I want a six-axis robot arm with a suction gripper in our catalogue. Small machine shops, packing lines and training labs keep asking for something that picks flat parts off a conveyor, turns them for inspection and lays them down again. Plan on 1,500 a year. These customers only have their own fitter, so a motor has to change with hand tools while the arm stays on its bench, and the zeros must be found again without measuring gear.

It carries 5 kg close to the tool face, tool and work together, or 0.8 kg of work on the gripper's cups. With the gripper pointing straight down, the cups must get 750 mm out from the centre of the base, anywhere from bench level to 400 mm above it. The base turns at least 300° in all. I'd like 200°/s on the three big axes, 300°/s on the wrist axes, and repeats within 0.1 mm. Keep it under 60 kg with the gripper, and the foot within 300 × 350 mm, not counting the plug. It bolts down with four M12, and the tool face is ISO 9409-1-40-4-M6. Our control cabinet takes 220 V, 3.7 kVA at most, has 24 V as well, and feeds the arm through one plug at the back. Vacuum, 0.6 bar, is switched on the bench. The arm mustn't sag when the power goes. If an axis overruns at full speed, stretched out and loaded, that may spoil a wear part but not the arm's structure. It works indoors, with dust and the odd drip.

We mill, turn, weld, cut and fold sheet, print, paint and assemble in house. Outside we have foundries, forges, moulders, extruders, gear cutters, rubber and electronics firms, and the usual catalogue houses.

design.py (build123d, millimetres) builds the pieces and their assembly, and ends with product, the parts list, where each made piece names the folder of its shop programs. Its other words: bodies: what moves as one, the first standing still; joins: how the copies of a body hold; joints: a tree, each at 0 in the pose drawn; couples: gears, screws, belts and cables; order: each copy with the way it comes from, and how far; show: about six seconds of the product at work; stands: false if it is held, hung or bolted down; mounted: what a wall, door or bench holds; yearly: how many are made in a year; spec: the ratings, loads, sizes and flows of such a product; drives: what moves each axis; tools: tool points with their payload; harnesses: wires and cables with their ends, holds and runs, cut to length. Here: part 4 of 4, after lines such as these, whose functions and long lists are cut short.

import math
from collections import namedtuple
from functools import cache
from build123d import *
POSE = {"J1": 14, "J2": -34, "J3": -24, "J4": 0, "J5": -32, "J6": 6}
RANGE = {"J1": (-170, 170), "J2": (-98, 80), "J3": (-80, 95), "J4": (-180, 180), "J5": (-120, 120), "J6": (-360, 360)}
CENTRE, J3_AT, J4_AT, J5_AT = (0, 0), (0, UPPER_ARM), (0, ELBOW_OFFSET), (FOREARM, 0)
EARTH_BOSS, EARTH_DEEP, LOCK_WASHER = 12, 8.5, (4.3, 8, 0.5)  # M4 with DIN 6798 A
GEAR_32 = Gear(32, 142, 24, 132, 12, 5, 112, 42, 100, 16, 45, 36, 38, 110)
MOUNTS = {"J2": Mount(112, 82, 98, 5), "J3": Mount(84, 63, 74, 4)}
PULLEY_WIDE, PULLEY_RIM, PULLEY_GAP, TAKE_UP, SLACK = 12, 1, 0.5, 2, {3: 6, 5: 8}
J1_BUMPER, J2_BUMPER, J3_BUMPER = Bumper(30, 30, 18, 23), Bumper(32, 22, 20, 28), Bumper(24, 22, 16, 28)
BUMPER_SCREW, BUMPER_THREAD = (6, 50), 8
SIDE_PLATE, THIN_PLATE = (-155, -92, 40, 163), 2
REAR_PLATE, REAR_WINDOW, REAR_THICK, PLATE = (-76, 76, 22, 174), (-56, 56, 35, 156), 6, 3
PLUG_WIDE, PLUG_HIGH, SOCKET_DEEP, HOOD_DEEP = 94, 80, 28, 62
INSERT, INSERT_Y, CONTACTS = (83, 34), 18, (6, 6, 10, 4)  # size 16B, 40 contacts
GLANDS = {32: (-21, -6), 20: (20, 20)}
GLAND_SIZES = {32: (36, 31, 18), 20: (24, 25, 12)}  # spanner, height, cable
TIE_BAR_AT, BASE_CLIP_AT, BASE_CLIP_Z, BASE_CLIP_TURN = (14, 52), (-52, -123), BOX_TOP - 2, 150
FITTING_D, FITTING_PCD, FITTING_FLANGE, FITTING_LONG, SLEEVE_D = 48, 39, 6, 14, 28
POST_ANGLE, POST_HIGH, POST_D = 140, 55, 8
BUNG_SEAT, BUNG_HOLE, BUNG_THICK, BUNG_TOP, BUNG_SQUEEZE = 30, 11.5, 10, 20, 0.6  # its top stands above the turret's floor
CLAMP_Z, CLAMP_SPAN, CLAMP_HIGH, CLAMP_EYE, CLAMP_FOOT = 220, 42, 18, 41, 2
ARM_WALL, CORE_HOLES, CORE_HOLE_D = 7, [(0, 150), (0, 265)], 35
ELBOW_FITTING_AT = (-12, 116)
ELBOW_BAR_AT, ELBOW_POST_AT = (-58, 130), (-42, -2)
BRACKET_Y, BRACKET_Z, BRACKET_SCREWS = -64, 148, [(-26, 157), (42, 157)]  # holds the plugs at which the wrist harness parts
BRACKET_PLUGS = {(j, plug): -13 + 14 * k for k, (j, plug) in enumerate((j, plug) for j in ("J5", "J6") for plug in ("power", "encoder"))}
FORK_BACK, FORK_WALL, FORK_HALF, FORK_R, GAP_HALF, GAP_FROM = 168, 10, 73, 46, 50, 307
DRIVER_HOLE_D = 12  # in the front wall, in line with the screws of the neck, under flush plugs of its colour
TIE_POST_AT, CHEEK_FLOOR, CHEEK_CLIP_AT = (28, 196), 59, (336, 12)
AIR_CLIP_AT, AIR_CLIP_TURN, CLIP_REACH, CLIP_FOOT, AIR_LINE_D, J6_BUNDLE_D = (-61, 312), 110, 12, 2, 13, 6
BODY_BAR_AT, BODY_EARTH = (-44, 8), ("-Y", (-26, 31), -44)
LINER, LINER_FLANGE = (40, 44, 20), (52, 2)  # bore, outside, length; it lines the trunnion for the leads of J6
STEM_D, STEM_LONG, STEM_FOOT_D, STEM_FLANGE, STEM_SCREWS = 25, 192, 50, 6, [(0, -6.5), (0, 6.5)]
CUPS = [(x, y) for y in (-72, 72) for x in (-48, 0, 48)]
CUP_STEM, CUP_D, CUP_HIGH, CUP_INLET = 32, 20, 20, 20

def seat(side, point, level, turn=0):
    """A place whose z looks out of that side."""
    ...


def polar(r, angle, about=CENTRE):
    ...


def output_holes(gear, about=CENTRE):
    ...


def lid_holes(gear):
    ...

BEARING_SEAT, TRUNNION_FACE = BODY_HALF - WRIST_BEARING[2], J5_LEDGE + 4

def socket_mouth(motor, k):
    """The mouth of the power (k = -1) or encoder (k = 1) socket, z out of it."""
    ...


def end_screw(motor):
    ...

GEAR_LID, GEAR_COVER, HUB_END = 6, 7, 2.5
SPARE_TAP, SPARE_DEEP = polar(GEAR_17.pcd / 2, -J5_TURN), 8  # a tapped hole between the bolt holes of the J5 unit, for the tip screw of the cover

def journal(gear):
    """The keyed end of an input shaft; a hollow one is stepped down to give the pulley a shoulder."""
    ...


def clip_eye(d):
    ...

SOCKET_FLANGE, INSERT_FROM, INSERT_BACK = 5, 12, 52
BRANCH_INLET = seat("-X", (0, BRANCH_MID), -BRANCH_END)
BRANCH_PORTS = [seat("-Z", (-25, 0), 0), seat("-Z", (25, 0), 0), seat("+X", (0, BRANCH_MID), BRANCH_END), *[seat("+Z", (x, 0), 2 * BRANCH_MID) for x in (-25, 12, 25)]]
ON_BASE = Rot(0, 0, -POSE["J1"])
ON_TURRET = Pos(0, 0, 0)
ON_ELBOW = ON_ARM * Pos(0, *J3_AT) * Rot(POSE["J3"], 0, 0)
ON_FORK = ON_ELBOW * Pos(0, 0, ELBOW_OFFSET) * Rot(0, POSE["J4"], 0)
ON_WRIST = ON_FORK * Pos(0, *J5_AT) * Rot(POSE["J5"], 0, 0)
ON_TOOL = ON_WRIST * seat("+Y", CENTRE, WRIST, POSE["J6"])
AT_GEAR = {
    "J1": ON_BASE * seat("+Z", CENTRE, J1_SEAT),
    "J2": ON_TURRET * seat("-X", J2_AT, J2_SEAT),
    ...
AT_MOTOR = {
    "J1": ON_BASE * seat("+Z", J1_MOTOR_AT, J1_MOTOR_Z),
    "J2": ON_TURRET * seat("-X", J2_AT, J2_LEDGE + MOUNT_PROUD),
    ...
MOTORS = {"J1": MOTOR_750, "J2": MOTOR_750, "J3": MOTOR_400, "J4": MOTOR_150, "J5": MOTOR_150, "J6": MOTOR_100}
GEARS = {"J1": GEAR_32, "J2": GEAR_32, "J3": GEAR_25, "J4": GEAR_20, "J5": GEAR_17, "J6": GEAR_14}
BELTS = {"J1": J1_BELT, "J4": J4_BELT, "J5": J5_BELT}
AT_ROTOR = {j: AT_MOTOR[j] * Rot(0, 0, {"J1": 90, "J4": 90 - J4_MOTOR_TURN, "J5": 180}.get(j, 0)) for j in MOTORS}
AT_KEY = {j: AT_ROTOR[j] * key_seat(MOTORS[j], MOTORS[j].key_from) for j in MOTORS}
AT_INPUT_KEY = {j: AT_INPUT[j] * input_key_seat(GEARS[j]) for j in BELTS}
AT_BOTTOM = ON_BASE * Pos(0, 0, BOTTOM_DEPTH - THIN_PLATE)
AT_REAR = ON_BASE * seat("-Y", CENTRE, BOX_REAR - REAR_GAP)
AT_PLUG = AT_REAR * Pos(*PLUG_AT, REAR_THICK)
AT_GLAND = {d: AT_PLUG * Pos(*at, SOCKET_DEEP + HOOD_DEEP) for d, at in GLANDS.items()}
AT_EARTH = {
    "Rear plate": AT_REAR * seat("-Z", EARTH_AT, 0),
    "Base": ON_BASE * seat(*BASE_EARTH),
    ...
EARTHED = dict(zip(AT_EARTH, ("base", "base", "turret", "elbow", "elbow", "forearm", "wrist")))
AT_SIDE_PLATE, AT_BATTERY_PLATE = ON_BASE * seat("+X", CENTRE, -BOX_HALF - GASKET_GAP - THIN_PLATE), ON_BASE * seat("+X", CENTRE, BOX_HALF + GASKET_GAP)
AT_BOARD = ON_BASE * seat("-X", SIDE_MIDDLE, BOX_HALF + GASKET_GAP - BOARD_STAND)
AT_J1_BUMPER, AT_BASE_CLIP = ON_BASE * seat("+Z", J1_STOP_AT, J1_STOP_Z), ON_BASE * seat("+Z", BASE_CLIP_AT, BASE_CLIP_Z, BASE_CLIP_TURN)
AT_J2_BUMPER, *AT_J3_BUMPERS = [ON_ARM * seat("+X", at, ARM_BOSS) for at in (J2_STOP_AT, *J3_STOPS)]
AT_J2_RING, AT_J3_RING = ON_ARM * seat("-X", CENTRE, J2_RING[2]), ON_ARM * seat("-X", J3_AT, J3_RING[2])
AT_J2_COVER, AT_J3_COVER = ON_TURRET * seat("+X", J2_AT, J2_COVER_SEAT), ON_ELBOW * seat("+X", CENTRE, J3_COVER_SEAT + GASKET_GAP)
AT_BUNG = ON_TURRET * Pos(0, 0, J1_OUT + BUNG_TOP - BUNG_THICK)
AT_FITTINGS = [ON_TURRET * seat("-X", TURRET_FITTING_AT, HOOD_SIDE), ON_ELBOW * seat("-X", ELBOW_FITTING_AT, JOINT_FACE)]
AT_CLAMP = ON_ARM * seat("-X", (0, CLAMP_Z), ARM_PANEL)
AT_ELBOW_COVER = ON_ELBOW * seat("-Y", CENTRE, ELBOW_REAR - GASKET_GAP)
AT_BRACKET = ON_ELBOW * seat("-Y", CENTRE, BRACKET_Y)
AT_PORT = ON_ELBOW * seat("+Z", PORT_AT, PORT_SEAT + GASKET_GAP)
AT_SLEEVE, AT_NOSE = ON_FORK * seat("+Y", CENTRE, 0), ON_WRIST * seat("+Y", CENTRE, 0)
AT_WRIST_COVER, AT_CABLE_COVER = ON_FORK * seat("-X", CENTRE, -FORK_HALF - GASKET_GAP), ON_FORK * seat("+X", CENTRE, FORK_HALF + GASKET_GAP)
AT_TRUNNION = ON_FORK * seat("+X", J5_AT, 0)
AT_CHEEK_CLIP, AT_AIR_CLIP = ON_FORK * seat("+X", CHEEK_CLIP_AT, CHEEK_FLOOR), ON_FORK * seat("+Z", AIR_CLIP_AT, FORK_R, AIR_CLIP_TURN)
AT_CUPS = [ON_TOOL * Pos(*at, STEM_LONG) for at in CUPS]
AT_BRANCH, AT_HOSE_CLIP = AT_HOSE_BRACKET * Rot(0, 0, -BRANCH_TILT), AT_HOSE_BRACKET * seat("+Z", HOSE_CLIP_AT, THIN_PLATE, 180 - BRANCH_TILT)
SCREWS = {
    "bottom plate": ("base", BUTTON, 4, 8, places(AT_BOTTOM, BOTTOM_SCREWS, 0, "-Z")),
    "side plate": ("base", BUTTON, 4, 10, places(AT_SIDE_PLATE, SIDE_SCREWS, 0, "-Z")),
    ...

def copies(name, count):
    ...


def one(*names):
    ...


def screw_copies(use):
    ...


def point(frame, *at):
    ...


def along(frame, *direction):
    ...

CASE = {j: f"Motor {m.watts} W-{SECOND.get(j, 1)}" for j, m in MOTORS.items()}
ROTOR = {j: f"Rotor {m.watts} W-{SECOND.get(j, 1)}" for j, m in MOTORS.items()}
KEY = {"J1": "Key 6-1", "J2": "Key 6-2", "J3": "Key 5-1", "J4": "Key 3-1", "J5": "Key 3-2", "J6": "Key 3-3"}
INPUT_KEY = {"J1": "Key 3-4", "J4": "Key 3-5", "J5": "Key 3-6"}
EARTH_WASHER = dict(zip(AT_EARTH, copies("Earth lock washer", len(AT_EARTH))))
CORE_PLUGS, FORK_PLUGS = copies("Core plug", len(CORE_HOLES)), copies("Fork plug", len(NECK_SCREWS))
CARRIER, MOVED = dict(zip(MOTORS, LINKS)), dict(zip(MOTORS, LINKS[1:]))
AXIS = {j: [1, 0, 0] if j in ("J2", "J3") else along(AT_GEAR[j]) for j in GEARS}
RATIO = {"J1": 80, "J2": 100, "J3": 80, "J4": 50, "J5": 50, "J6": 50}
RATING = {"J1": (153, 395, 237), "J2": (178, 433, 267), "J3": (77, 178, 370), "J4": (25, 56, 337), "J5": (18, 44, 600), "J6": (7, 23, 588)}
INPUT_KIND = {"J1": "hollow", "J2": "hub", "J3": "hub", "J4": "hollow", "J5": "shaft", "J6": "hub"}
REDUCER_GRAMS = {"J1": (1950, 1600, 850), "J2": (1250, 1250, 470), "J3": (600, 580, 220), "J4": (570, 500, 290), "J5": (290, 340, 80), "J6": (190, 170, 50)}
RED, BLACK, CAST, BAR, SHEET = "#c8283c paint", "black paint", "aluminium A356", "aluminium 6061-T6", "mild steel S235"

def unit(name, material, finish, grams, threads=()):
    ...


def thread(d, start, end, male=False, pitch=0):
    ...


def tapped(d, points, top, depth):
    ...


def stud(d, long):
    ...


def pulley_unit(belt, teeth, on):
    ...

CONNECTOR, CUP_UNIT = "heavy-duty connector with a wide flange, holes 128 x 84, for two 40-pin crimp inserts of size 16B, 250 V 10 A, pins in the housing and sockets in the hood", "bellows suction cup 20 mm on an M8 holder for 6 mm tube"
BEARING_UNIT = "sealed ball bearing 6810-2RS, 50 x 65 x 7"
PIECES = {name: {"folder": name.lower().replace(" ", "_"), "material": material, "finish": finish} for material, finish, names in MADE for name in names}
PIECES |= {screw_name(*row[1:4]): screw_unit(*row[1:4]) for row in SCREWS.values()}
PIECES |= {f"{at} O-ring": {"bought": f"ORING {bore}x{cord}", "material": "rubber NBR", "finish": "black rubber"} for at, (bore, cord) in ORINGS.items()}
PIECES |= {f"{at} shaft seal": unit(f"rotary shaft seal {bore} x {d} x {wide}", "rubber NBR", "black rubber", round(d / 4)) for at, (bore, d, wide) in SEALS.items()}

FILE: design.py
PIECES |= {
    "Board standoff": {"bought": "STANDOFF M3x8"},
    "Earth lock washer": unit("toothed lock washer DIN 6798 A 4.3", "spring steel", "zinc steel", 0.1),
    "Fork dowel": {"bought": "ISO2338 4x10"},
    "Tool dowel": {"bought": "ISO2338 6x10"},
    "Cup nut": {"bought": "ISO4035 M8"},
    "Clip nut": {"bought": "ISO4032 M4"},
    "Trunnion liner": unit("flanged plastic bush %d x %d x %d" % LINER, "acetal (POM)", "white plastic", 9),
    "Tie post": unit(f"round spacer post {POST_D} x {POST_HIGH} with M5 stud and hexagon socket", "steel", "zinc steel", 22, [stud(5, GEAR_LID)]),
    "Cover standoff": unit("hexagon standoff M3 x 12, male and female", "steel", "zinc steel", 2, [stud(3, 10), *tapped(3, [CENTRE], FORK_HALF - TRUNNION_FACE, 8)]),
    "Core plug": unit(f"ribbed blanking plug for a {CORE_HOLE_D} mm hole", "LDPE", "#c8283c plastic", 2),
    "Fork plug": unit(f"ribbed blanking plug for a {DRIVER_HOLE_D} mm hole", "LDPE", "#c8283c plastic", 0.3),
    "Connector socket": unit(CONNECTOR, "aluminium", "#2b2e30 paint", 330),
    "Connector insert": unit(CONNECTOR, "PC V0", "grey plastic", 65),
    "Hood insert": unit(CONNECTOR, "PC V0", "grey plastic", 60),
    "Connector hood": unit(CONNECTOR, "aluminium", "#2b2e30 paint", 420, [thread(d, (*at, SOCKET_DEEP + HOOD_DEEP), (*at, SOCKET_DEEP + HOOD_DEEP - 8), pitch=1.5) for d, at in GLANDS.items()]),
    "Power gland": unit("brass cable gland M32 x 1.5, cable 14 to 21 mm, IP68", "brass", "chrome", 110, [thread(32, (0, 0, 0), (0, 0, -7), True, 1.5)]),
    "Encoder gland": unit("brass cable gland M20 x 1.5, cable 7 to 13 mm, IP68", "brass", "chrome", 45, [thread(20, (0, 0, 0), (0, 0, -7), True, 1.5)]),
    "Sleeve fitting": unit("flanged conduit fitting for 28 mm conduit", "PA6", "black plastic", 14),
    "Sleeve clamp": unit("two-hole double conduit clamp, 28 and 13 mm", "steel", "blackened steel", 22),
    "Harness clip": unit("nylon P-clip 6 mm, M3", "PA6", "white plastic", 1),
    "Base clip": unit("black nylon P-clip 13 mm, M4", "PA6", "black plastic", 2),
    "Air line clip": unit("nylon P-clip 13 mm, M4", "PA6", "white plastic", 2),
    "Wrist bearing inner ring": unit(BEARING_UNIT, "bearing steel", "ground steel", 21),
    "Wrist bearing outer ring": unit(BEARING_UNIT, "bearing steel", "ground steel", 31),
    "Branch fitting": unit("push-in branch fitting, one inlet and six outlets for 6 mm tube", "PBT", "white plastic", 18),
    "Cup holder": unit(CUP_UNIT, "brass", "chrome", 20, [thread(8, (0, 0, 0), (0, 0, 12), True)]),
    "Suction cup": unit(CUP_UNIT, "silicone", "white plastic", 2),
}
for joint, bumper, grams in (("J1", J1_BUMPER, (16, 83)), ("J2", J2_BUMPER, (13, 101)), ("J3", J3_BUMPER, (7, 59))):
    buffer = f"polyurethane stop buffer {bumper.d} x {bumper.high}, 95 Shore A, on a {bumper.pin} mm pin of 42CrMo4 at 38 HRC, for M{BUMPER_SCREW[0]}"
    PIECES |= {f"{joint} bumper": unit(buffer, "polyurethane", "#e6d58a plastic", grams[0]), f"{joint} bumper core": unit(buffer, "alloy steel 42CrMo4", "zinc steel", grams[1])}
for joint, motor in MOTORS.items():
    gear, kind, grams = GEARS[joint], INPUT_KIND[joint], REDUCER_GRAMS[joint]
    servo = f"AC servo motor {motor.watts} W 220 V, {motor.frame} frame, {motor.torque} N m, 6000 rpm at most, with 24 V brake and absolute encoder, shaft plain for {motor.key_from} mm from the face, then keyed"
    reducer = f"strain wave reducer with crossed roller bearing, hat type {gear.size}, {RATIO[joint]} to 1, {kind} input" + " with Oldham coupling" * (kind == "hub")
    holes = tapped(gear.screw, output_holes(gear), gear.out_z, 3 * gear.screw) + (tapped(gear.screw, lid_holes(gear), gear.out_z, GEAR_LID) if kind == "hollow" else [])
    PIECES |= {
        f"Motor {motor.watts} W": unit(servo, "aluminium", BLACK, 0.78 * motor.grams),
        f"Rotor {motor.watts} W": unit(servo, "steel", "bright steel", 0.22 * motor.grams, tapped(end_screw(motor), [CENTRE], motor.reach, 2.4 * end_screw(motor))),
        f"Key {motor.key}": unit(f"parallel key DIN 6885 A {motor.key} x {motor.key} x {motor.key_length}", "steel C45", "bright steel", motor.key - 2),
        f"{joint} reducer housing": unit(reducer, "alloy steel", "grey steel", grams[0], tapped(gear.screw, [SPARE_TAP], 0, -SPARE_DEEP) if kind == "shaft" else ()),
        f"{joint} reducer output": unit(reducer, "bearing steel", "bright steel", grams[1], holes),
        f"{joint} wave generator": unit(reducer, "alloy steel", "bright steel", grams[2]),
    }
for joint, belt in BELTS.items():
    PIECES |= {
        f"{joint} motor pulley": pulley_unit(belt, belt.motor_teeth, MOTORS[joint]),
        f"{joint} input pulley": pulley_unit(belt, belt.gear_teeth, journal(GEARS[joint])),
        f"{joint} belt": unit(f"timing belt HTD {belt.pitch}M, {belt.width} wide, endless, {belt.pitch * belt.teeth} long, {belt.teeth} teeth", "rubber", "black rubber", 9) | {"flexible": True},
    }

# ---- What moves as one
BODIES = {
    "base": one("Base"),
    "turret": one("Turret", "J1 cable tube", "Cable bung", "Tie post", "J2 motor cover", "Sleeve fitting"),
    "upper arm": one("Upper arm", "J2 bolt ring", "J3 bolt ring", "Sleeve clamp", "J2 output O-ring", "J3 output O-ring", "J2 bumper", "J2 bumper core") + CORE_PLUGS + copies("J3 bumper", 2) + copies("J3 bumper core", 2),
    "elbow": one("Elbow housing", "J3 motor cover", "J3 cover gasket", "J3 plug gasket", "Plug bracket", "Elbow gasket", "Elbow cover", "Port gasket", "Port plate") + ["Sleeve fitting-2"],
    "forearm": one("Forearm sleeve", "J4 cable tube", "Fork dowel", "Wrist fork", "Trunnion", "Trunnion liner", "Slip pad", "Wrist bearing inner ring", "Cover standoff", "Harness clip", "Air line clip", "Wrist cover", "Cable cover") + copies("Wrist gasket", 2) + FORK_PLUGS,
    "wrist": one("Wrist body", "Wrist cap", "Cap gasket", "Wrist bearing outer ring", "Nose ring", "Flange shaft seal"),
    "flange": one("Tool flange", "J6 output O-ring", "Tool dowel", "Gripper stem", "Gripper plate", "Branch fitting", "Hose bracket", "Clip nut") + ["Air line clip-2"] + [c for name in ("Cup holder", "Cup nut", "Suction cup") for c in copies(name, len(CUPS))],
}
HOLDER, DRIVEN = CARRIER | {"J3": "elbow"}, MOVED | {"J3": "upper arm"}  # the J3 drive rides in the elbow
JOINTS = [{"name": j, "type": "hinge", "on": CARRIER[j], "moves": MOVED[j], "at": point(AT_GEAR[j], 0, 0, GEARS[j].high / 2), "axis": AXIS[j], "range": [end - POSE[j] for end in RANGE[j]]} for j in GEARS]
COUPLES = []
for j in GEARS:
    fast = f"{j} input" if j in BELTS else f"{j} rotor"
    BODIES[HOLDER[j]] += [CASE[j], *one(f"{j} reducer housing"), *(one(f"{j} motor plate", f"{j} belt") if j in BELTS else one(f"{j} adapter", f"{j} shaft seal", f"{j} O-ring"))]
    BODIES[DRIVEN[j]] += one(f"{j} reducer output")
    BODIES[f"{j} rotor"] = [ROTOR[j], KEY[j]]
    BODIES.setdefault(fast, []).append(f"{j} wave generator-1")
    JOINTS.append({"name": fast, "type": "hinge", "on": HOLDER[j], "moves": fast, "at": point(AT_GEAR[j]), "axis": AXIS[j]})
    COUPLES.append({"follows": fast, "drive": j, "ratio": (RATIO[j] + 1) * (-1 if j == "J3" else 1), "between": one(f"{j} wave generator", f"{j} reducer {'housing' if j == 'J3' else 'output'}"), "unit": True})
    if j in BELTS:
        BODIES[f"{j} rotor"] += one(f"{j} motor pulley")
        BODIES[fast] += [f"{j} input pulley-1", INPUT_KEY[j]]
        JOINTS.append({"name": f"{j} rotor", "type": "hinge", "on": HOLDER[j], "moves": f"{j} rotor", "at": point(AT_MOTOR[j]), "axis": AXIS[j]})
        COUPLES.append({"follows": f"{j} rotor", "drive": fast, "between": one(f"{j} motor pulley", f"{j} input pulley"), "belt": f"{j} belt-1"})
for j in MOUNTS:
    BODIES[HOLDER[j]] += one(f"{j} motor flange", f"{j} flange O-ring")
for name, body in EARTHED.items():
    BODIES[body].append(EARTH_WASHER[name])
for use, row in SCREWS.items():
    BODIES[row[0]] += screw_copies(use)


# ---- Order of assembly
def put(names, frame, travel=60):
    """From the frame's +z, or with a negative travel from its -z."""
    return {"put": [names] if isinstance(names, str) else names, "from": along(frame, 0, 0, travel), "travel": abs(travel)}


def led(names, frame, *moves):
    return {"put": names, "path": [list((frame * Pos(*move)).position - frame.position) for move in moves]}


def drive_in(use, travel=0):
    return put(screw_copies(use), SCREWS[use][4][0], travel or SCREWS[use][3] + 40)


def grubs(use):
    return [put(name, place, 30) for name, place in zip(screw_copies(use), SCREWS[use][4])]


def reducer_parts(j):
    return one(f"{j} reducer housing", f"{j} reducer output", f"{j} wave generator")


def earth_screw(name):
    return [put(EARTH_WASHER[name], AT_EARTH[name], 40), drive_in(f"{name} earth")]


def input_pulley(j):
    return [put(INPUT_KEY[j], AT_INPUT_KEY[j]), put(f"{j} input pulley-1", AT_GEAR[j], -30), *grubs(f"{j} input pulley")]


def hollow_reducer(j):
    steps = [{"put": reducer_parts(j)}, *input_pulley(j), put(f"{j} cable tube-1", AT_GEAR[j], 100), drive_in(f"{j} tube")]
    return [{"group": f"{j} reducer", "steps": steps}, put(f"@{j} reducer", AT_GEAR[j], 100), drive_in(f"{j} housing")]


def belt_motor(j, travel):
    """The belt goes in hung on the motor's pulley, slack enough to pass the flange of the other one; the motor is then drawn out in its slots and clamped."""
    at, slack = AT_ROTOR[j], SLACK[BELTS[j].pitch]
    steps = [{"put": [CASE[j], ROTOR[j]]}, put(f"{j} motor plate-1", at), drive_in(f"{j} motor", 150), put(KEY[j], AT_KEY[j], 70), put(f"{j} motor pulley-1", at), *grubs(f"{j} motor pulley")]
    return [{"group": f"{j} motor", "steps": [*steps, put(f"{j} belt-1", at, 30)]}, led([f"@{j} motor"], at, (slack, 0, 0), (0, 0, travel)), drive_in(f"{j} plate", abs(travel))]


def coaxial_drive(j):
    at = AT_MOTOR[j]
    steps = [{"put": [f"{j} adapter-1"]}, put(f"{j} shaft seal-1", at), put(f"{j} O-ring-1", at), put([CASE[j], ROTOR[j]], at, -60), drive_in(f"{j} motor", 150), put(KEY[j], AT_KEY[j], 80), put(reducer_parts(j), at), drive_in(f"{j} shaft")]
    return [{"group": f"{j} drive", "steps": steps}, put(f"@{j} drive", at, 180), drive_in(f"{j} housing")]


def flanged_drive(j):
    """The reducer goes in from the arm's side; the motor follows from its own, with the wave generator on its shaft."""
    at, (*rings, wave) = AT_MOTOR[j], reducer_parts(j)
    gear = [{"put": [f"{j} adapter-1"]}, put(f"{j} O-ring-1", at), put(rings, at)]
    motor = [{"put": [f"{j} motor flange-1"]}, put(f"{j} shaft seal-1", at), put(f"{j} flange O-ring-1", at), put([CASE[j], ROTOR[j]], at, -60), drive_in(f"{j} motor", 150), put(KEY[j], AT_KEY[j], 80), put(wave, at), drive_in(f"{j} shaft")]
    return [{"group": f"{j} reducer", "steps": gear}, put(f"@{j} reducer", at, 100), drive_in(f"{j} housing"), {"group": f"{j} motor", "steps": motor}, put(f"@{j} motor", at, -160), drive_in(f"{j} flange", 150)]


ORDER = [
    {"put": ["Base-1"]},
    *hollow_reducer("J1"), *belt_motor("J1", -220), put("Tie post-1", ON_TURRET),
    put("Turret-1", ON_TURRET, 90),
    # Ten of this ring lie under the closed hood. A straight ball-end driver reaches each from the open side, leaning 25 degrees at most.
    *[led([name], ON_TURRET, (0, 0, 35), (0, 14 * math.copysign(abs(y) < 35, y - 15), 0), (200, 0, 0)) for name, (x, y) in zip(screw_copies("J1 output"), output_holes(GEAR_32))],
    put(one("J1 bumper", "J1 bumper core"), AT_J1_BUMPER), drive_in("J1 bumper"),
    *flanged_drive("J2"), put("J2 output O-ring-1", AT_GEAR["J2"]),
    put("Upper arm-1", AT_J2_RING), put("J2 bolt ring-1", AT_J2_RING), drive_in("J2 output"),
    put(CORE_PLUGS, AT_J2_BUMPER), put(one("J2 bumper", "J2 bumper core"), AT_J2_BUMPER, 200), drive_in("J2 bumper", 200),
    *[put([f"J3 bumper-{k}", f"J3 bumper core-{k}"], at) for k, at in enumerate(AT_J3_BUMPERS, 1)], drive_in("J3 bumpers"),
    {"group": "elbow", "steps": [{"put": ["Elbow housing-1"]}, *flanged_drive("J3"), put("J3 output O-ring-1", AT_GEAR["J3"]), *hollow_reducer("J4"), *belt_motor("J4", -150)]},
    put("@elbow", AT_J3_RING, -60), put("J3 bolt ring-1", AT_J3_RING), drive_in("J3 output"),
    put("Forearm sleeve-1", AT_SLEEVE), drive_in("J4 output", 100), put("Fork dowel-1", AT_SLEEVE), put("Wrist fork-1", AT_SLEEVE),
    drive_in("fork", 290), put(FORK_PLUGS, AT_SLEEVE, 150),
    put("Wrist body-1", AT_SLEEVE, 130), put(reducer_parts("J5"), AT_GEAR["J5"], -60), drive_in("J5 housing"), drive_in("J5 output", 140),
    put(one("Wrist bearing inner ring", "Wrist bearing outer ring"), AT_TRUNNION), put("Trunnion-1", AT_TRUNNION), drive_in("trunnion"), put("Trunnion liner-1", AT_TRUNNION), put("Cover standoff-1", AT_TRUNNION),
    *input_pulley("J5"), *belt_motor("J5", 140),
    *coaxial_drive("J6"), put("Nose ring-1", AT_NOSE), drive_in("nose ring"), put("Flange shaft seal-1", AT_NOSE), put("J6 output O-ring-1", AT_NOSE),
    {"group": "tool flange", "steps": [{"put": ["Tool flange-1"]}, put("Tool dowel-1", ON_TOOL)]}, put("@tool flange", AT_NOSE), drive_in("J6 output"),  # the dowel is pressed on the bench, not through the J6 bearing
    put("Sleeve fitting-1", AT_FITTINGS[0]), drive_in("turret fitting"), put("Sleeve fitting-2", AT_FITTINGS[1]), drive_in("elbow fitting"),
    put("Sleeve clamp-1", AT_CLAMP), drive_in("clamp"), put("Plug bracket-1", AT_BRACKET), drive_in("plug bracket"), put("Harness clip-1", AT_CHEEK_CLIP), drive_in("cheek clip"),
    *[step for name in AT_EARTH if name != "Rear plate" for step in earth_screw(name)], led(one("Cable bung"), ON_TURRET, (0, 0, 30), (150, 0, 0)),
    {"group": "rear plate", "steps": [{"put": ["Rear plate-1"]}, put(["Connector socket-1", *copies("Connector insert", 2)], AT_PLUG), drive_in("socket"), *earth_screw("Rear plate")]},
    put("Rear gasket-1", AT_REAR), put("@rear plate", AT_REAR), drive_in("rear plate"),
    {"group": "battery", "steps": [{"put": ["Battery plate-1"]}, put(copies("Board standoff", 4), AT_BATTERY_PLATE), put("Battery board-1", AT_BOARD), drive_in("board")]},
    put("Side gasket-2", AT_BATTERY_PLATE), put("@battery", AT_BATTERY_PLATE), drive_in("battery plate"),
    put("Side gasket-1", AT_SIDE_PLATE, -60), put("Side plate-1", AT_SIDE_PLATE, -60), drive_in("side plate"), put("Bottom plate-1", AT_BOTTOM, -30), drive_in("bottom plate"),
    put("J2 motor cover-1", AT_J2_COVER, 150), drive_in("J2 cover", 150),
    {"group": "J3 cover", "steps": [{"put": ["J3 motor cover-1"]}, put("J3 cover gasket-1", AT_J3_COVER, -30), put("J3 plug gasket-1", ON_ELBOW, 30)]}, put("@J3 cover", AT_J3_COVER, 120), drive_in("J3 cover", 120),
    put("Elbow gasket-1", AT_ELBOW_COVER), put("Elbow cover-1", AT_ELBOW_COVER), drive_in("elbow cover"), put("Port gasket-1", AT_PORT), put("Port plate-1", AT_PORT), drive_in("port plate"),
    put("Wrist gasket-1", AT_WRIST_COVER), put("Wrist cover-1", AT_WRIST_COVER), drive_in("wrist cover"),
    put("Wrist gasket-2", AT_CABLE_COVER), {"group": "cable cover", "steps": [{"put": ["Cable cover-1"]}, put("Slip pad-1", AT_CABLE_COVER, -30)]}, put("@cable cover", AT_CABLE_COVER), drive_in("cable cover"),
    *[led([name], ON_WRIST, (0, -2, 0), (0, 0, 120)) for name in one("Cap gasket", "Wrist cap")],
    led(screw_copies("wrist cap"), ON_WRIST, (0, -10.5, 0), (0, 0, 120)),
    put(["Connector hood-1", *copies("Hood insert", 2)], AT_PLUG, 80), put(one("Power gland", "Encoder gland"), AT_PLUG),
    put("Gripper stem-1", ON_TOOL, 30), drive_in("stem", STEM_LONG + 20),
    {"group": "cups", "steps": [{"put": ["Gripper plate-1"]}, put(copies("Cup holder", 6), ON_TOOL, -60), put(copies("Cup nut", 6), ON_TOOL), put(copies("Suction cup", 6), ON_TOOL)]},
    put("@cups", ON_TOOL, 40), drive_in("gripper plate"), put("Hose bracket-1", AT_BRANCH), drive_in("hose bracket"),
    put("Branch fitting-1", AT_BRANCH), drive_in("branch fitting"), put("Air line clip-2", AT_BRANCH), drive_in("hose clip"), put("Clip nut-1", AT_BRANCH, -30),
    put("Air line clip-1", AT_AIR_CLIP), drive_in("air clip"), put("Base clip-1", AT_BASE_CLIP), drive_in("base clip"),
]


# ---- Wiring but for the conduit and the air lines. The cabinet (220 V, 3.7 kVA) is left out; all rails come from it through the base's connector.
# Motor phases U, V, W, PE: one 220 V servo drive each; 4.7 A (peak 14) for J1 and J2, 2.8 A (8.4) for J3, 1.5 A (4.5) for J4 and J5, 1.1 A (3.3) for J6; power insert.
# Brakes: 24 V, 0.4 A at most each, from each drive's brake output; power insert. Unpowered, they are shut.
# Encoders: 5 V, 0.15 A each from their drive, with an RS-485 pair to its encoder input; signal insert. Their 3.6 V backup comes from the battery board.
# The drain wire of each pair's screen has a pin, FG, in every plug from the encoder's case to the drive.
# The stop buttons on cabinet and pendant open the drives' contactor and the brake rail on two channels. Breaker, fuses and the motors' overload trip are in the cabinet.
# Earth: beside each motor's own PE wire, a bond runs from the insert to a bare seat on the rear plate and on each casting that holds a motor.
# The upper arm holds nothing electric: the wires pass it doubly insulated, in their conduit.
# The fine-stranded wires twist along J1 in a loose sleeve, and along J4 bare and greased in their tube. Round J5 they lie sleeved in a loop, which winds and unwinds.
# Both harnesses are threaded with their plugs on, one plug at a time: Arm upward from the base, where its inserts stay, and Wrist rearward from the fork.
PHASES = {"J1": (20, 4.7), "J2": (20, 4.7), "J3": (22, 2.8), "J4": (24, 1.5), "J5": (24, 1.5), "J6": (24, 1.1)}  # AWG, amps
FREE = {  # free length of the run that leads to each hold or end
    "power": 95, "signal": 95, "battery": 165, "base bar": 205, "J1 power": 130, "J1 encoder": 135, "bung": 255, "turret post": 43, "J2 power": 140, "J2 encoder": 145,
    "turret fitting": 50, "arm clamp": 480, "elbow fitting": 405, "elbow post": 33, "J3 power": 105, "J3 encoder": 105, "J4 power": 128, "J4 encoder": 133,
    "J5 power pair": 75, "J5 encoder pair": 85, "J6 power pair": 98, "J6 encoder pair": 110, "elbow bar": 72, "fork post": 270,
    "J5 power": 105, "J5 encoder": 100, "cheek clip": 159, "wrist bar": 320, "J6 power": 60, "J6 encoder": 65,
    "Rear plate earth": 110, "Base earth": 120, "Turret earth": 70, "Elbow housing earth": 105, "Wrist fork earth": 128, "Wrist body earth": 46,
    "Power gland": 54, "Power lead": 300, "Encoder gland": 50.5, "Encoder lead": 315,
    "housing": 410, "arm eye": 820, "fork clip": 700, "tool clip": 720, "branch": 8,  # slack for the whole range of J1, J5 and J6, cut for its own job
    "cup 1": 170, "cup 2": 150, "cup 3": 170, "cup 4": 135, "cup 5": 130, "cup 6": 130,
}


def end(on, by, frame, **more):
    return {"on": on, "by": by, "at": point(frame), "out": along(frame), "row": along(frame, 1, 0, 0), **more}


def hold(frame, at, direction, **kind):
    return {"at": point(frame, *at), "along": along(frame, *direction), **kind}


def run(start, finish, frame=ON_TURRET, *points, **more):
    return {"via": [start, FREE[finish], *[point(frame, *p) for p in points], finish], **more}


def plug_kind(joint, plug):
    return "Nano-Fit 2x4" if plug == "encoder" else "Mini-Fit 2x3" if PHASES[joint][1] > 4 else "Micro-Fit 2x3"


def pair_ends(side, other):
    """A plug pair for each lead of J5 and J6, latched in the bracket. Each plug passes the J4 cable tube."""
    frames = {(f"{j} {plug} pair", plug_kind(j, plug)): AT_BRACKET * seat(side, (x, BRACKET_Z), THIN_PLATE, 90) for (j, plug), x in BRACKET_PLUGS.items()}
    return {name: end("Plug bracket-1", kind, frame, mates=f"{other}.{name}", keyed="a marker sleeve for each axis") for (name, kind), frame in frames.items()}


def motor_runs(start, joint, frame, *points, **more):
    return [run(start, f"{joint} {plug}", frame, *points, **more) for plug in ("power", "encoder")]


def motor_ends(*joints):
    """Power and encoder plugs are of different families, so neither fits the other's socket."""
    plugs = [(j, plug, k) for j in joints for plug, k in (("power", -1), ("encoder", 1))]
    return {f"{j} {plug}": end(CASE[j], plug_kind(j, plug), AT_MOTOR[j] * socket_mouth(MOTORS[j], k), keyed="a marker sleeve for each axis") for j, plug, k in plugs}


def earth_end(name, frame, *out, on=None):
    at = AT_EARTH[name] * Pos(0, 0, LOCK_WASHER[2])
    return {f"{name} earth": {"on": on or f"{name}-1", "by": "ring M4", "at": point(at), "out": along(frame, *out), "row": along(at)}}


def bond(mm2, *chain):
    return [["PE", a, b, f"{mm2} mm2 green-yellow PTFE flex 600 V"] for a, b in zip(chain, chain[1:])]

def leads(bonds, *legs):
    """Wires and data pairs of each leg (joint, from, to); from and to name six power pins and seven encoder pins."""
    wires, pairs = list(bonds), []
    for j, source, load in legs:
        gauge, amps = PHASES[j]
        power = [(f"{j} U", gauge, "red", amps), (f"{j} V", gauge, "white", amps), (f"{j} W", gauge, "black", amps), ("PE", gauge, "green-yellow", 0), (f"{j} BRAKE+", 26, "orange", 0.4), (f"{j} BRAKE-", 26, "grey", 0.4)]
        supply = [(f"{j} +5V", 26, "red", 0.15), (f"{j} 0V", 26, "black", 0.15), (f"BAT{j[1]}", 26, "brown", 0.01), ("BAT0", 26, "blue", 0.01)]
        wires += [[net, "%s.%d" % a, "%s.%d" % b, f"AWG{size} {colour} PTFE flex 600 V", load_amps] for (net, size, colour, load_amps), a, b in zip(power + supply, source, load)]
        cores = [[f"{j} {net}", str(a[1]), str(b[1]), colour, 0.05] for (net, colour), a, b in zip((("D+", "yellow"), ("D-", "green"), ("FG", "grey")), source[-3:], load[-3:])]
        pairs.append({"kind": "2x0.14 screened twisted pair robot cable", "d": 2.4, "from": source[-1][0], "to": load[-1][0], "cores": cores})
    return {"wires": wires, "cables": pairs}


def pins(plug, block, count=6):
    return [(plug, count * block + k + 1) for k in range(count)]


AT_BASE = {j: pins("power", k) + pins("signal", k, 5)[:2] + pins("battery", k, 2) + pins("signal", k, 5)[2:] for k, j in enumerate(PHASES)}
AT_SERVO = {j: pins(f"{j} power", 0) + pins(f"{j} encoder", 0, 7) for j in PHASES}
AT_SPLIT = {j: pins(f"{j} power pair", 0) + pins(f"{j} encoder pair", 0, 7) for j in ("J5", "J6")}
ARM_BONDS = bond(1.5, "power.40", *[f"{name} earth.1" for name in ("Rear plate", "Base", "Turret", "Elbow housing")])
WRIST_BONDS = bond(0.75, *[f"{name} earth.1" for name in ("Wrist bond", "Wrist fork", "Wrist body")])
# One and a half turns round J5, from the cheek through the trunnion: level and radius at every 60 degrees
J5_LOOP = [(x, *polar(r, 90 - 60 * k, J5_AT)) for k, (x, r) in enumerate([(68, 26), (68, 26), (68, 26), (68, 25), (68, 23), (67, 19), (62, 15), (51, 15), (39, 15), (29, 16)])]
CONDUIT, AIR_CONDUIT = "white conduit 21", "conduit 9"
HARNESSES = [{
    "name": "Arm", "after": screw_copies("cheek clip")[0], **leads(ARM_BONDS, *[(j, AT_BASE[j], (AT_SERVO | AT_SPLIT)[j]) for j in PHASES]),
    "ends": {
        "power": end("Connector socket-1", "heavy-duty 40", AT_PLUG * seat("-Z", (0, -INSERT_Y), INSERT_FROM), drawn="Connector insert-2", amps=10),
        "signal": end("Connector socket-1", "heavy-duty 40", AT_PLUG * seat("-Z", (0, INSERT_Y), INSERT_FROM), drawn="Connector insert-1", amps=10, keyed="both inserts are fixed in one polarised hood"),
        **earth_end("Rear plate", ON_BASE, -1, 0.4, 0.3), **earth_end("Base", ON_BASE, 0, -1, 0), **earth_end("Turret", ON_TURRET, 0.2, 1, 0), **earth_end("Elbow housing", ON_ELBOW, 0, 0, -1),
        "battery": {"board": "Battery board-1", "ref": "J1"},
        **motor_ends("J1", "J2", "J3", "J4"),
        **pair_ends("-Z", "Wrist"),
    },
    "holds": {  # fittings and clamp grip the conduit; the wires lie loose in it, and are tied to a post at each end
        "inlet": hold(ON_BASE, (-50, -128, 98), (-0.4, 1, -0.1)),
        "base bar": hold(ON_BASE, (-22, 1.5, TIE_BAR_AT[1]), (0.6, 0, 0.8), tie="Base-1"),
        "bung": hold(AT_BUNG, (0, 0, BUNG_THICK / 2), (0, 0, 1), by="Cable bung-1", after="Cable bung-1"),
        "turret post": hold(ON_TURRET, (-22, 7, 313), (-1, 0.1, 0.25), tie="Tie post-1"),
        "turret fitting": hold(AT_FITTINGS[0], (0, 0, FITTING_LONG / 2), (0, 0, 1), by="Sleeve fitting-1"),
        "arm clamp": hold(AT_CLAMP, (0, 0, CLAMP_HIGH), (0, -1, 0), by="Sleeve clamp-1"),
        "elbow fitting": hold(AT_FITTINGS[1], (0, 0, FITTING_LONG / 2), (0, 0, -1), by="Sleeve fitting-2"),
        "elbow post": hold(ON_ELBOW, (*polar(9.5, 270, ELBOW_POST_AT), ELBOW_FITTING_AT[1] + 4), (1, 0, 0.3), tie="Elbow housing-1"),
    },
    "runs": [
        run("inlet", "power"), run("inlet", "signal"), run("inlet", "Rear plate earth", ON_BASE, (-25, -160, 62)), run("inlet", "battery", ON_BASE, (-20, -140, 128), (35, -132, 133)),
        run("inlet", "base bar", ON_BASE, (-60, -80, 68), (-68, -35, 38), (-52, -4, 31), cover="braid"),
        run("base bar", "Base earth", ON_BASE, (5, -8, 72), (35, -18, 55)),
        *motor_runs("base bar", "J1", ON_BASE, (-2, -14, 128)),
        run("base bar", "bung", ON_TURRET, (0, 0, 180), cover="grey sleeve"), run("bung", "turret post", cover="grey sleeve"),
        run("turret post", "Turret earth"),
        *motor_runs("turret post", "J2", ON_TURRET, (-42, 22, 312), (-26, 40, 312), (-2, 62, 328), cover="sleeve"),
        run("turret post", "turret fitting", cover="sleeve"),
        run("turret fitting", "arm clamp", ON_TURRET, (-135, 17, 315), (-165, 48, 325), (-180, 92, 360), (-175, 130, 423), (-155, 159, 510), cover=CONDUIT),
        run("arm clamp", "elbow fitting", ON_TURRET, (-170, 282, 655), (-197, 342, 702), (-200, 378, 745), (-175, 380, 782), (-130, 380, 797), cover=CONDUIT),
        run("elbow fitting", "elbow post", cover="sleeve"),
        *motor_runs("elbow post", "J3", ON_ELBOW, (-4, -2, 90), cover="sleeve"),
        *motor_runs("elbow post", "J4", ON_ELBOW, (-22, -28, 108), (-20, -58, 95), (-6, -76, 80)),
        *[run("elbow post", f"{j} {plug} pair", ON_ELBOW, (x - 5, -32, 142)) for (j, plug), x in BRACKET_PLUGS.items()],
        run("elbow post", "Elbow housing earth", ON_ELBOW, (-26, -28, 104), (-36, -55, 97)),
    ],
}, {
    "name": "Wrist", "after": screw_copies("cheek clip")[0], **leads(WRIST_BONDS, *[(j, AT_SPLIT[j], AT_SERVO[j]) for j in AT_SPLIT]),
    "ends": {
        **pair_ends("+Z", "Arm"), **motor_ends(*AT_SPLIT),
        **earth_end("Wrist bond", ON_ELBOW, 1, -0.3, 0, on="Elbow housing-1"), **earth_end("Wrist fork", ON_FORK, 0.1, -1, 0), **earth_end("Wrist body", ON_WRIST, 1, 0, 0),
    },
    "holds": {
        "elbow bar": hold(ON_ELBOW, (12, *polar(8.5, -98, ELBOW_BAR_AT)), (-0.3, 1, -0.14), tie="Elbow housing-1"),
        "fork post": hold(ON_FORK, (*polar(8, 135, TIE_POST_AT), -6), (1, 1, 1), tie="Wrist fork-1"),
        "cheek clip": hold(AT_CHEEK_CLIP, clip_eye(J6_BUNDLE_D), (1, 0, 0), by="Harness clip-1"),
        "wrist bar": hold(ON_WRIST, (18, *polar(7, 0, BODY_BAR_AT)), (-0.6, 0, 0.8), tie="Wrist body-1"),
    },
    "runs": [
        *[run(f"{j} {plug} pair", "elbow bar", ON_ELBOW, (x / 2 + 9, -91, 136)) for (j, plug), x in BRACKET_PLUGS.items()],
        run("Wrist bond earth", "elbow bar", ON_ELBOW, (12, -88, 124)),
        run("elbow bar", "fork post", ON_FORK, (0, 20, 0), (0, 100, 0), (2, 170, -15)),
        *motor_runs("fork post", "J5", ON_FORK, (42, 216, 12), (53, 234, 26)),
        run("fork post", "cheek clip", ON_FORK, (52, 220, 10), (63, 270, 16), cover="sleeve"),
        run("fork post", "Wrist fork earth", ON_FORK, (52, 220, 4), (63, 262, 0)),
        run("cheek clip", "wrist bar", ON_FORK, *J5_LOOP, cover="sleeve"),
        *motor_runs("wrist bar", "J6", ON_WRIST, (6, -28, 27)),
        run("wrist bar", "Wrist body earth"),
    ],
}]
for name, d, insert, kind, amps in (("Power", 32, 2, "37x0.75 screened cable", 4.7), ("Encoder", 20, 1, "30x0.14 screened twisted pair cable", 0.15)):
    (_, high, cable), lead, gland = GLAND_SIZES[d], f"{name} lead", f"{name} gland"
    HARNESSES.append({
        "name": f"{name} cable",
        "ends": {
            "hood": end(f"Connector insert-{insert}", "heavy-duty 40", AT_PLUG * Pos(*GLANDS[d], INSERT_BACK), drawn=f"Hood insert-{insert}", amps=10, fitted_in_place=True),
            lead: {"by": "open", "at": point(ON_BASE, GLANDS[d][0], -560, cable / 2), "out": along(ON_BASE, 0, 1, 0)},
        },
        "holds": {gland: hold(AT_GLAND[d], (0, 0, high / 2), (0, 0, 1), by=f"{gland}-1")},
        "runs": [run("hood", gland), run(gland, lead)],
        "cables": [{"kind": kind, "d": cable, "from": "hood", "to": lead, "amps": amps}],
    })
HARNESSES.append({
    "name": "Vacuum line",
    "ends": {"pump": {"by": "open", "at": point(ON_BASE, 42, -420, AIR_LINE_D / 2), "out": along(ON_BASE, 0.1, 1, 0.3)}, "branch": end("Branch fitting-1", "fitting", AT_BRANCH * BRANCH_INLET)},
    "holds": {
        "housing": hold(AT_BASE_CLIP, clip_eye(AIR_LINE_D), (1, 0, 0), by="Base clip-1"),
        "arm eye": hold(AT_CLAMP, (0, 0, CLAMP_EYE), (0, -1, 0), by="Sleeve clamp-1"),
        "fork clip": hold(AT_AIR_CLIP, clip_eye(AIR_LINE_D), (1, 0, 0), by="Air line clip-1"),
        "tool clip": hold(AT_HOSE_CLIP, clip_eye(AIR_LINE_D), (-1, 0, 0), by="Air line clip-2"),
    },
    "runs": [
        run("pump", "housing", cover=AIR_CONDUIT),
        run("housing", "arm eye", ON_TURRET, (-170, -70, 212), (-190, 40, 220), (-175, 162, 280), (-175, 215, 380), (-175, 165, 520), cover=AIR_CONDUIT),
        run("arm eye", "fork clip", ON_TURRET, (-185, 215, 674), (-160, 315, 795), (-135, 380, 822), (-120, 440, 790), (-110, 520, 672), cover=AIR_CONDUIT),
        run("fork clip", "tool clip", ON_TURRET, (-100, 760, 430), (-110, 720, 330), cover=AIR_CONDUIT),
        run("tool clip", "branch"),
    ],
    "cables": [{"kind": "white PU hose 6x4", "d": 6, "from": "pump", "to": "branch"}],
})
for k, port in zip((1, 2, 5, 0, 3, 4), BRANCH_PORTS):
    ends = {"port": end("Branch fitting-1", "fitting", AT_BRANCH * port), f"cup {k + 1}": end(f"Cup holder-{k + 1}", "fitting", AT_CUPS[k] * seat("-Z", CENTRE, -CUP_INLET))}
    HARNESSES.append({"name": f"Cup tube {k + 1}", "ends": ends, "runs": [run(*ends)], "cables": [{"kind": "red PU hose 6x4", "d": 6, "from": "port", "to": f"cup {k + 1}"}]})

product = {
    "name": "Six-axis industrial robot arm, 5 kg, with suction gripper",
    "yearly": 1500,
    "pieces": PIECES,
    "bodies": BODIES,
    "joins": [
        *[[f"{j} shaft seal-1", f"{j} motor flange-1", "press"] for j in MOUNTS],
        ["J6 shaft seal-1", "J6 adapter-1", "press"],
        *[[name, "Battery plate-1", "press"] for name in copies("Board standoff", 4)],
        *[[cup, holder, "press"] for cup, holder in zip(copies("Suction cup", 6), copies("Cup holder", 6))],
        *[[name, "Upper arm-1", "press"] for name in CORE_PLUGS],
        *[[name, "Wrist fork-1", "press"] for name in FORK_PLUGS],
        ["Cable bung-1", "J1 cable tube-1", "press"],
        ["Connector hood-1", "Connector socket-1", "snap"],
        ["J3 plug gasket-1", "J3 motor cover-1", "glue"],
        ["Slip pad-1", "Cable cover-1", "glue"],
        ["Trunnion liner-1", "Trunnion-1", "press"],
        ["Flange shaft seal-1", "Nose ring-1", "press"],
        ["Wrist bearing outer ring-1", "Wrist body-1", "press"],
        ["Fork dowel-1", "Forearm sleeve-1", "press"],
        ["Tool dowel-1", "Tool flange-1", "press"],
    ],
    "joints": JOINTS,
    "couples": COUPLES,
    "drives": [{"joint": j, "by": [CASE[j], ROTOR[j]], "rated": rated, "peak": peak, "speed": speed, "brake": True} for j, (rated, peak, speed) in RATING.items()],
    "tools": [
        {"on": "Tool flange-1", "at": point(ON_TOOL), "payload_kg": 5},  # the arm's rating, tool and work together, within 16 N m and 0.17 kg m2 at J5
        {"on": "Gripper plate-1", "at": point(ON_TOOL, 0, 0, STEM_LONG + PLATE + CUP_STEM + CUP_HIGH), "payload_kg": 0.9},  # the work that this inertia leaves at the cups
    ],
    "harnesses": HARNESSES,
    "order": ORDER,
    "show": [
        {"move": {"J2": -9, "J3": 1, "J5": 8}, "seconds": 0.8},
        {"move": {"J2": 14, "J3": 6, "J5": -20}, "seconds": 0.8},
        {"move": {"J1": 45, "J2": 24, "J3": 92, "J4": 50, "J5": -40, "J6": 45}, "seconds": 1.5},
        {"move": {"J1": 85, "J2": 10, "J3": 8, "J4": 0, "J5": -18, "J6": 90}, "seconds": 1.3},
        {"move": {"J2": -9, "J3": 1, "J5": 8}, "seconds": 0.7},
        {"move": {"J1": 0, "J2": 0, "J3": 0, "J5": 0, "J6": 0}, "seconds": 1.4},
    ],
    "stands": False,
    "mounted": ["Base-1"],
    "spec": {
        "grams": 53500,
        "flows": [{"of": "air", "bar": 1, "in": point(AT_BRANCH * BRANCH_INLET, 0, 0, -1), "out": point(AT_BRANCH * BRANCH_PORTS[2], 0, 0, -1)}],
    },
}
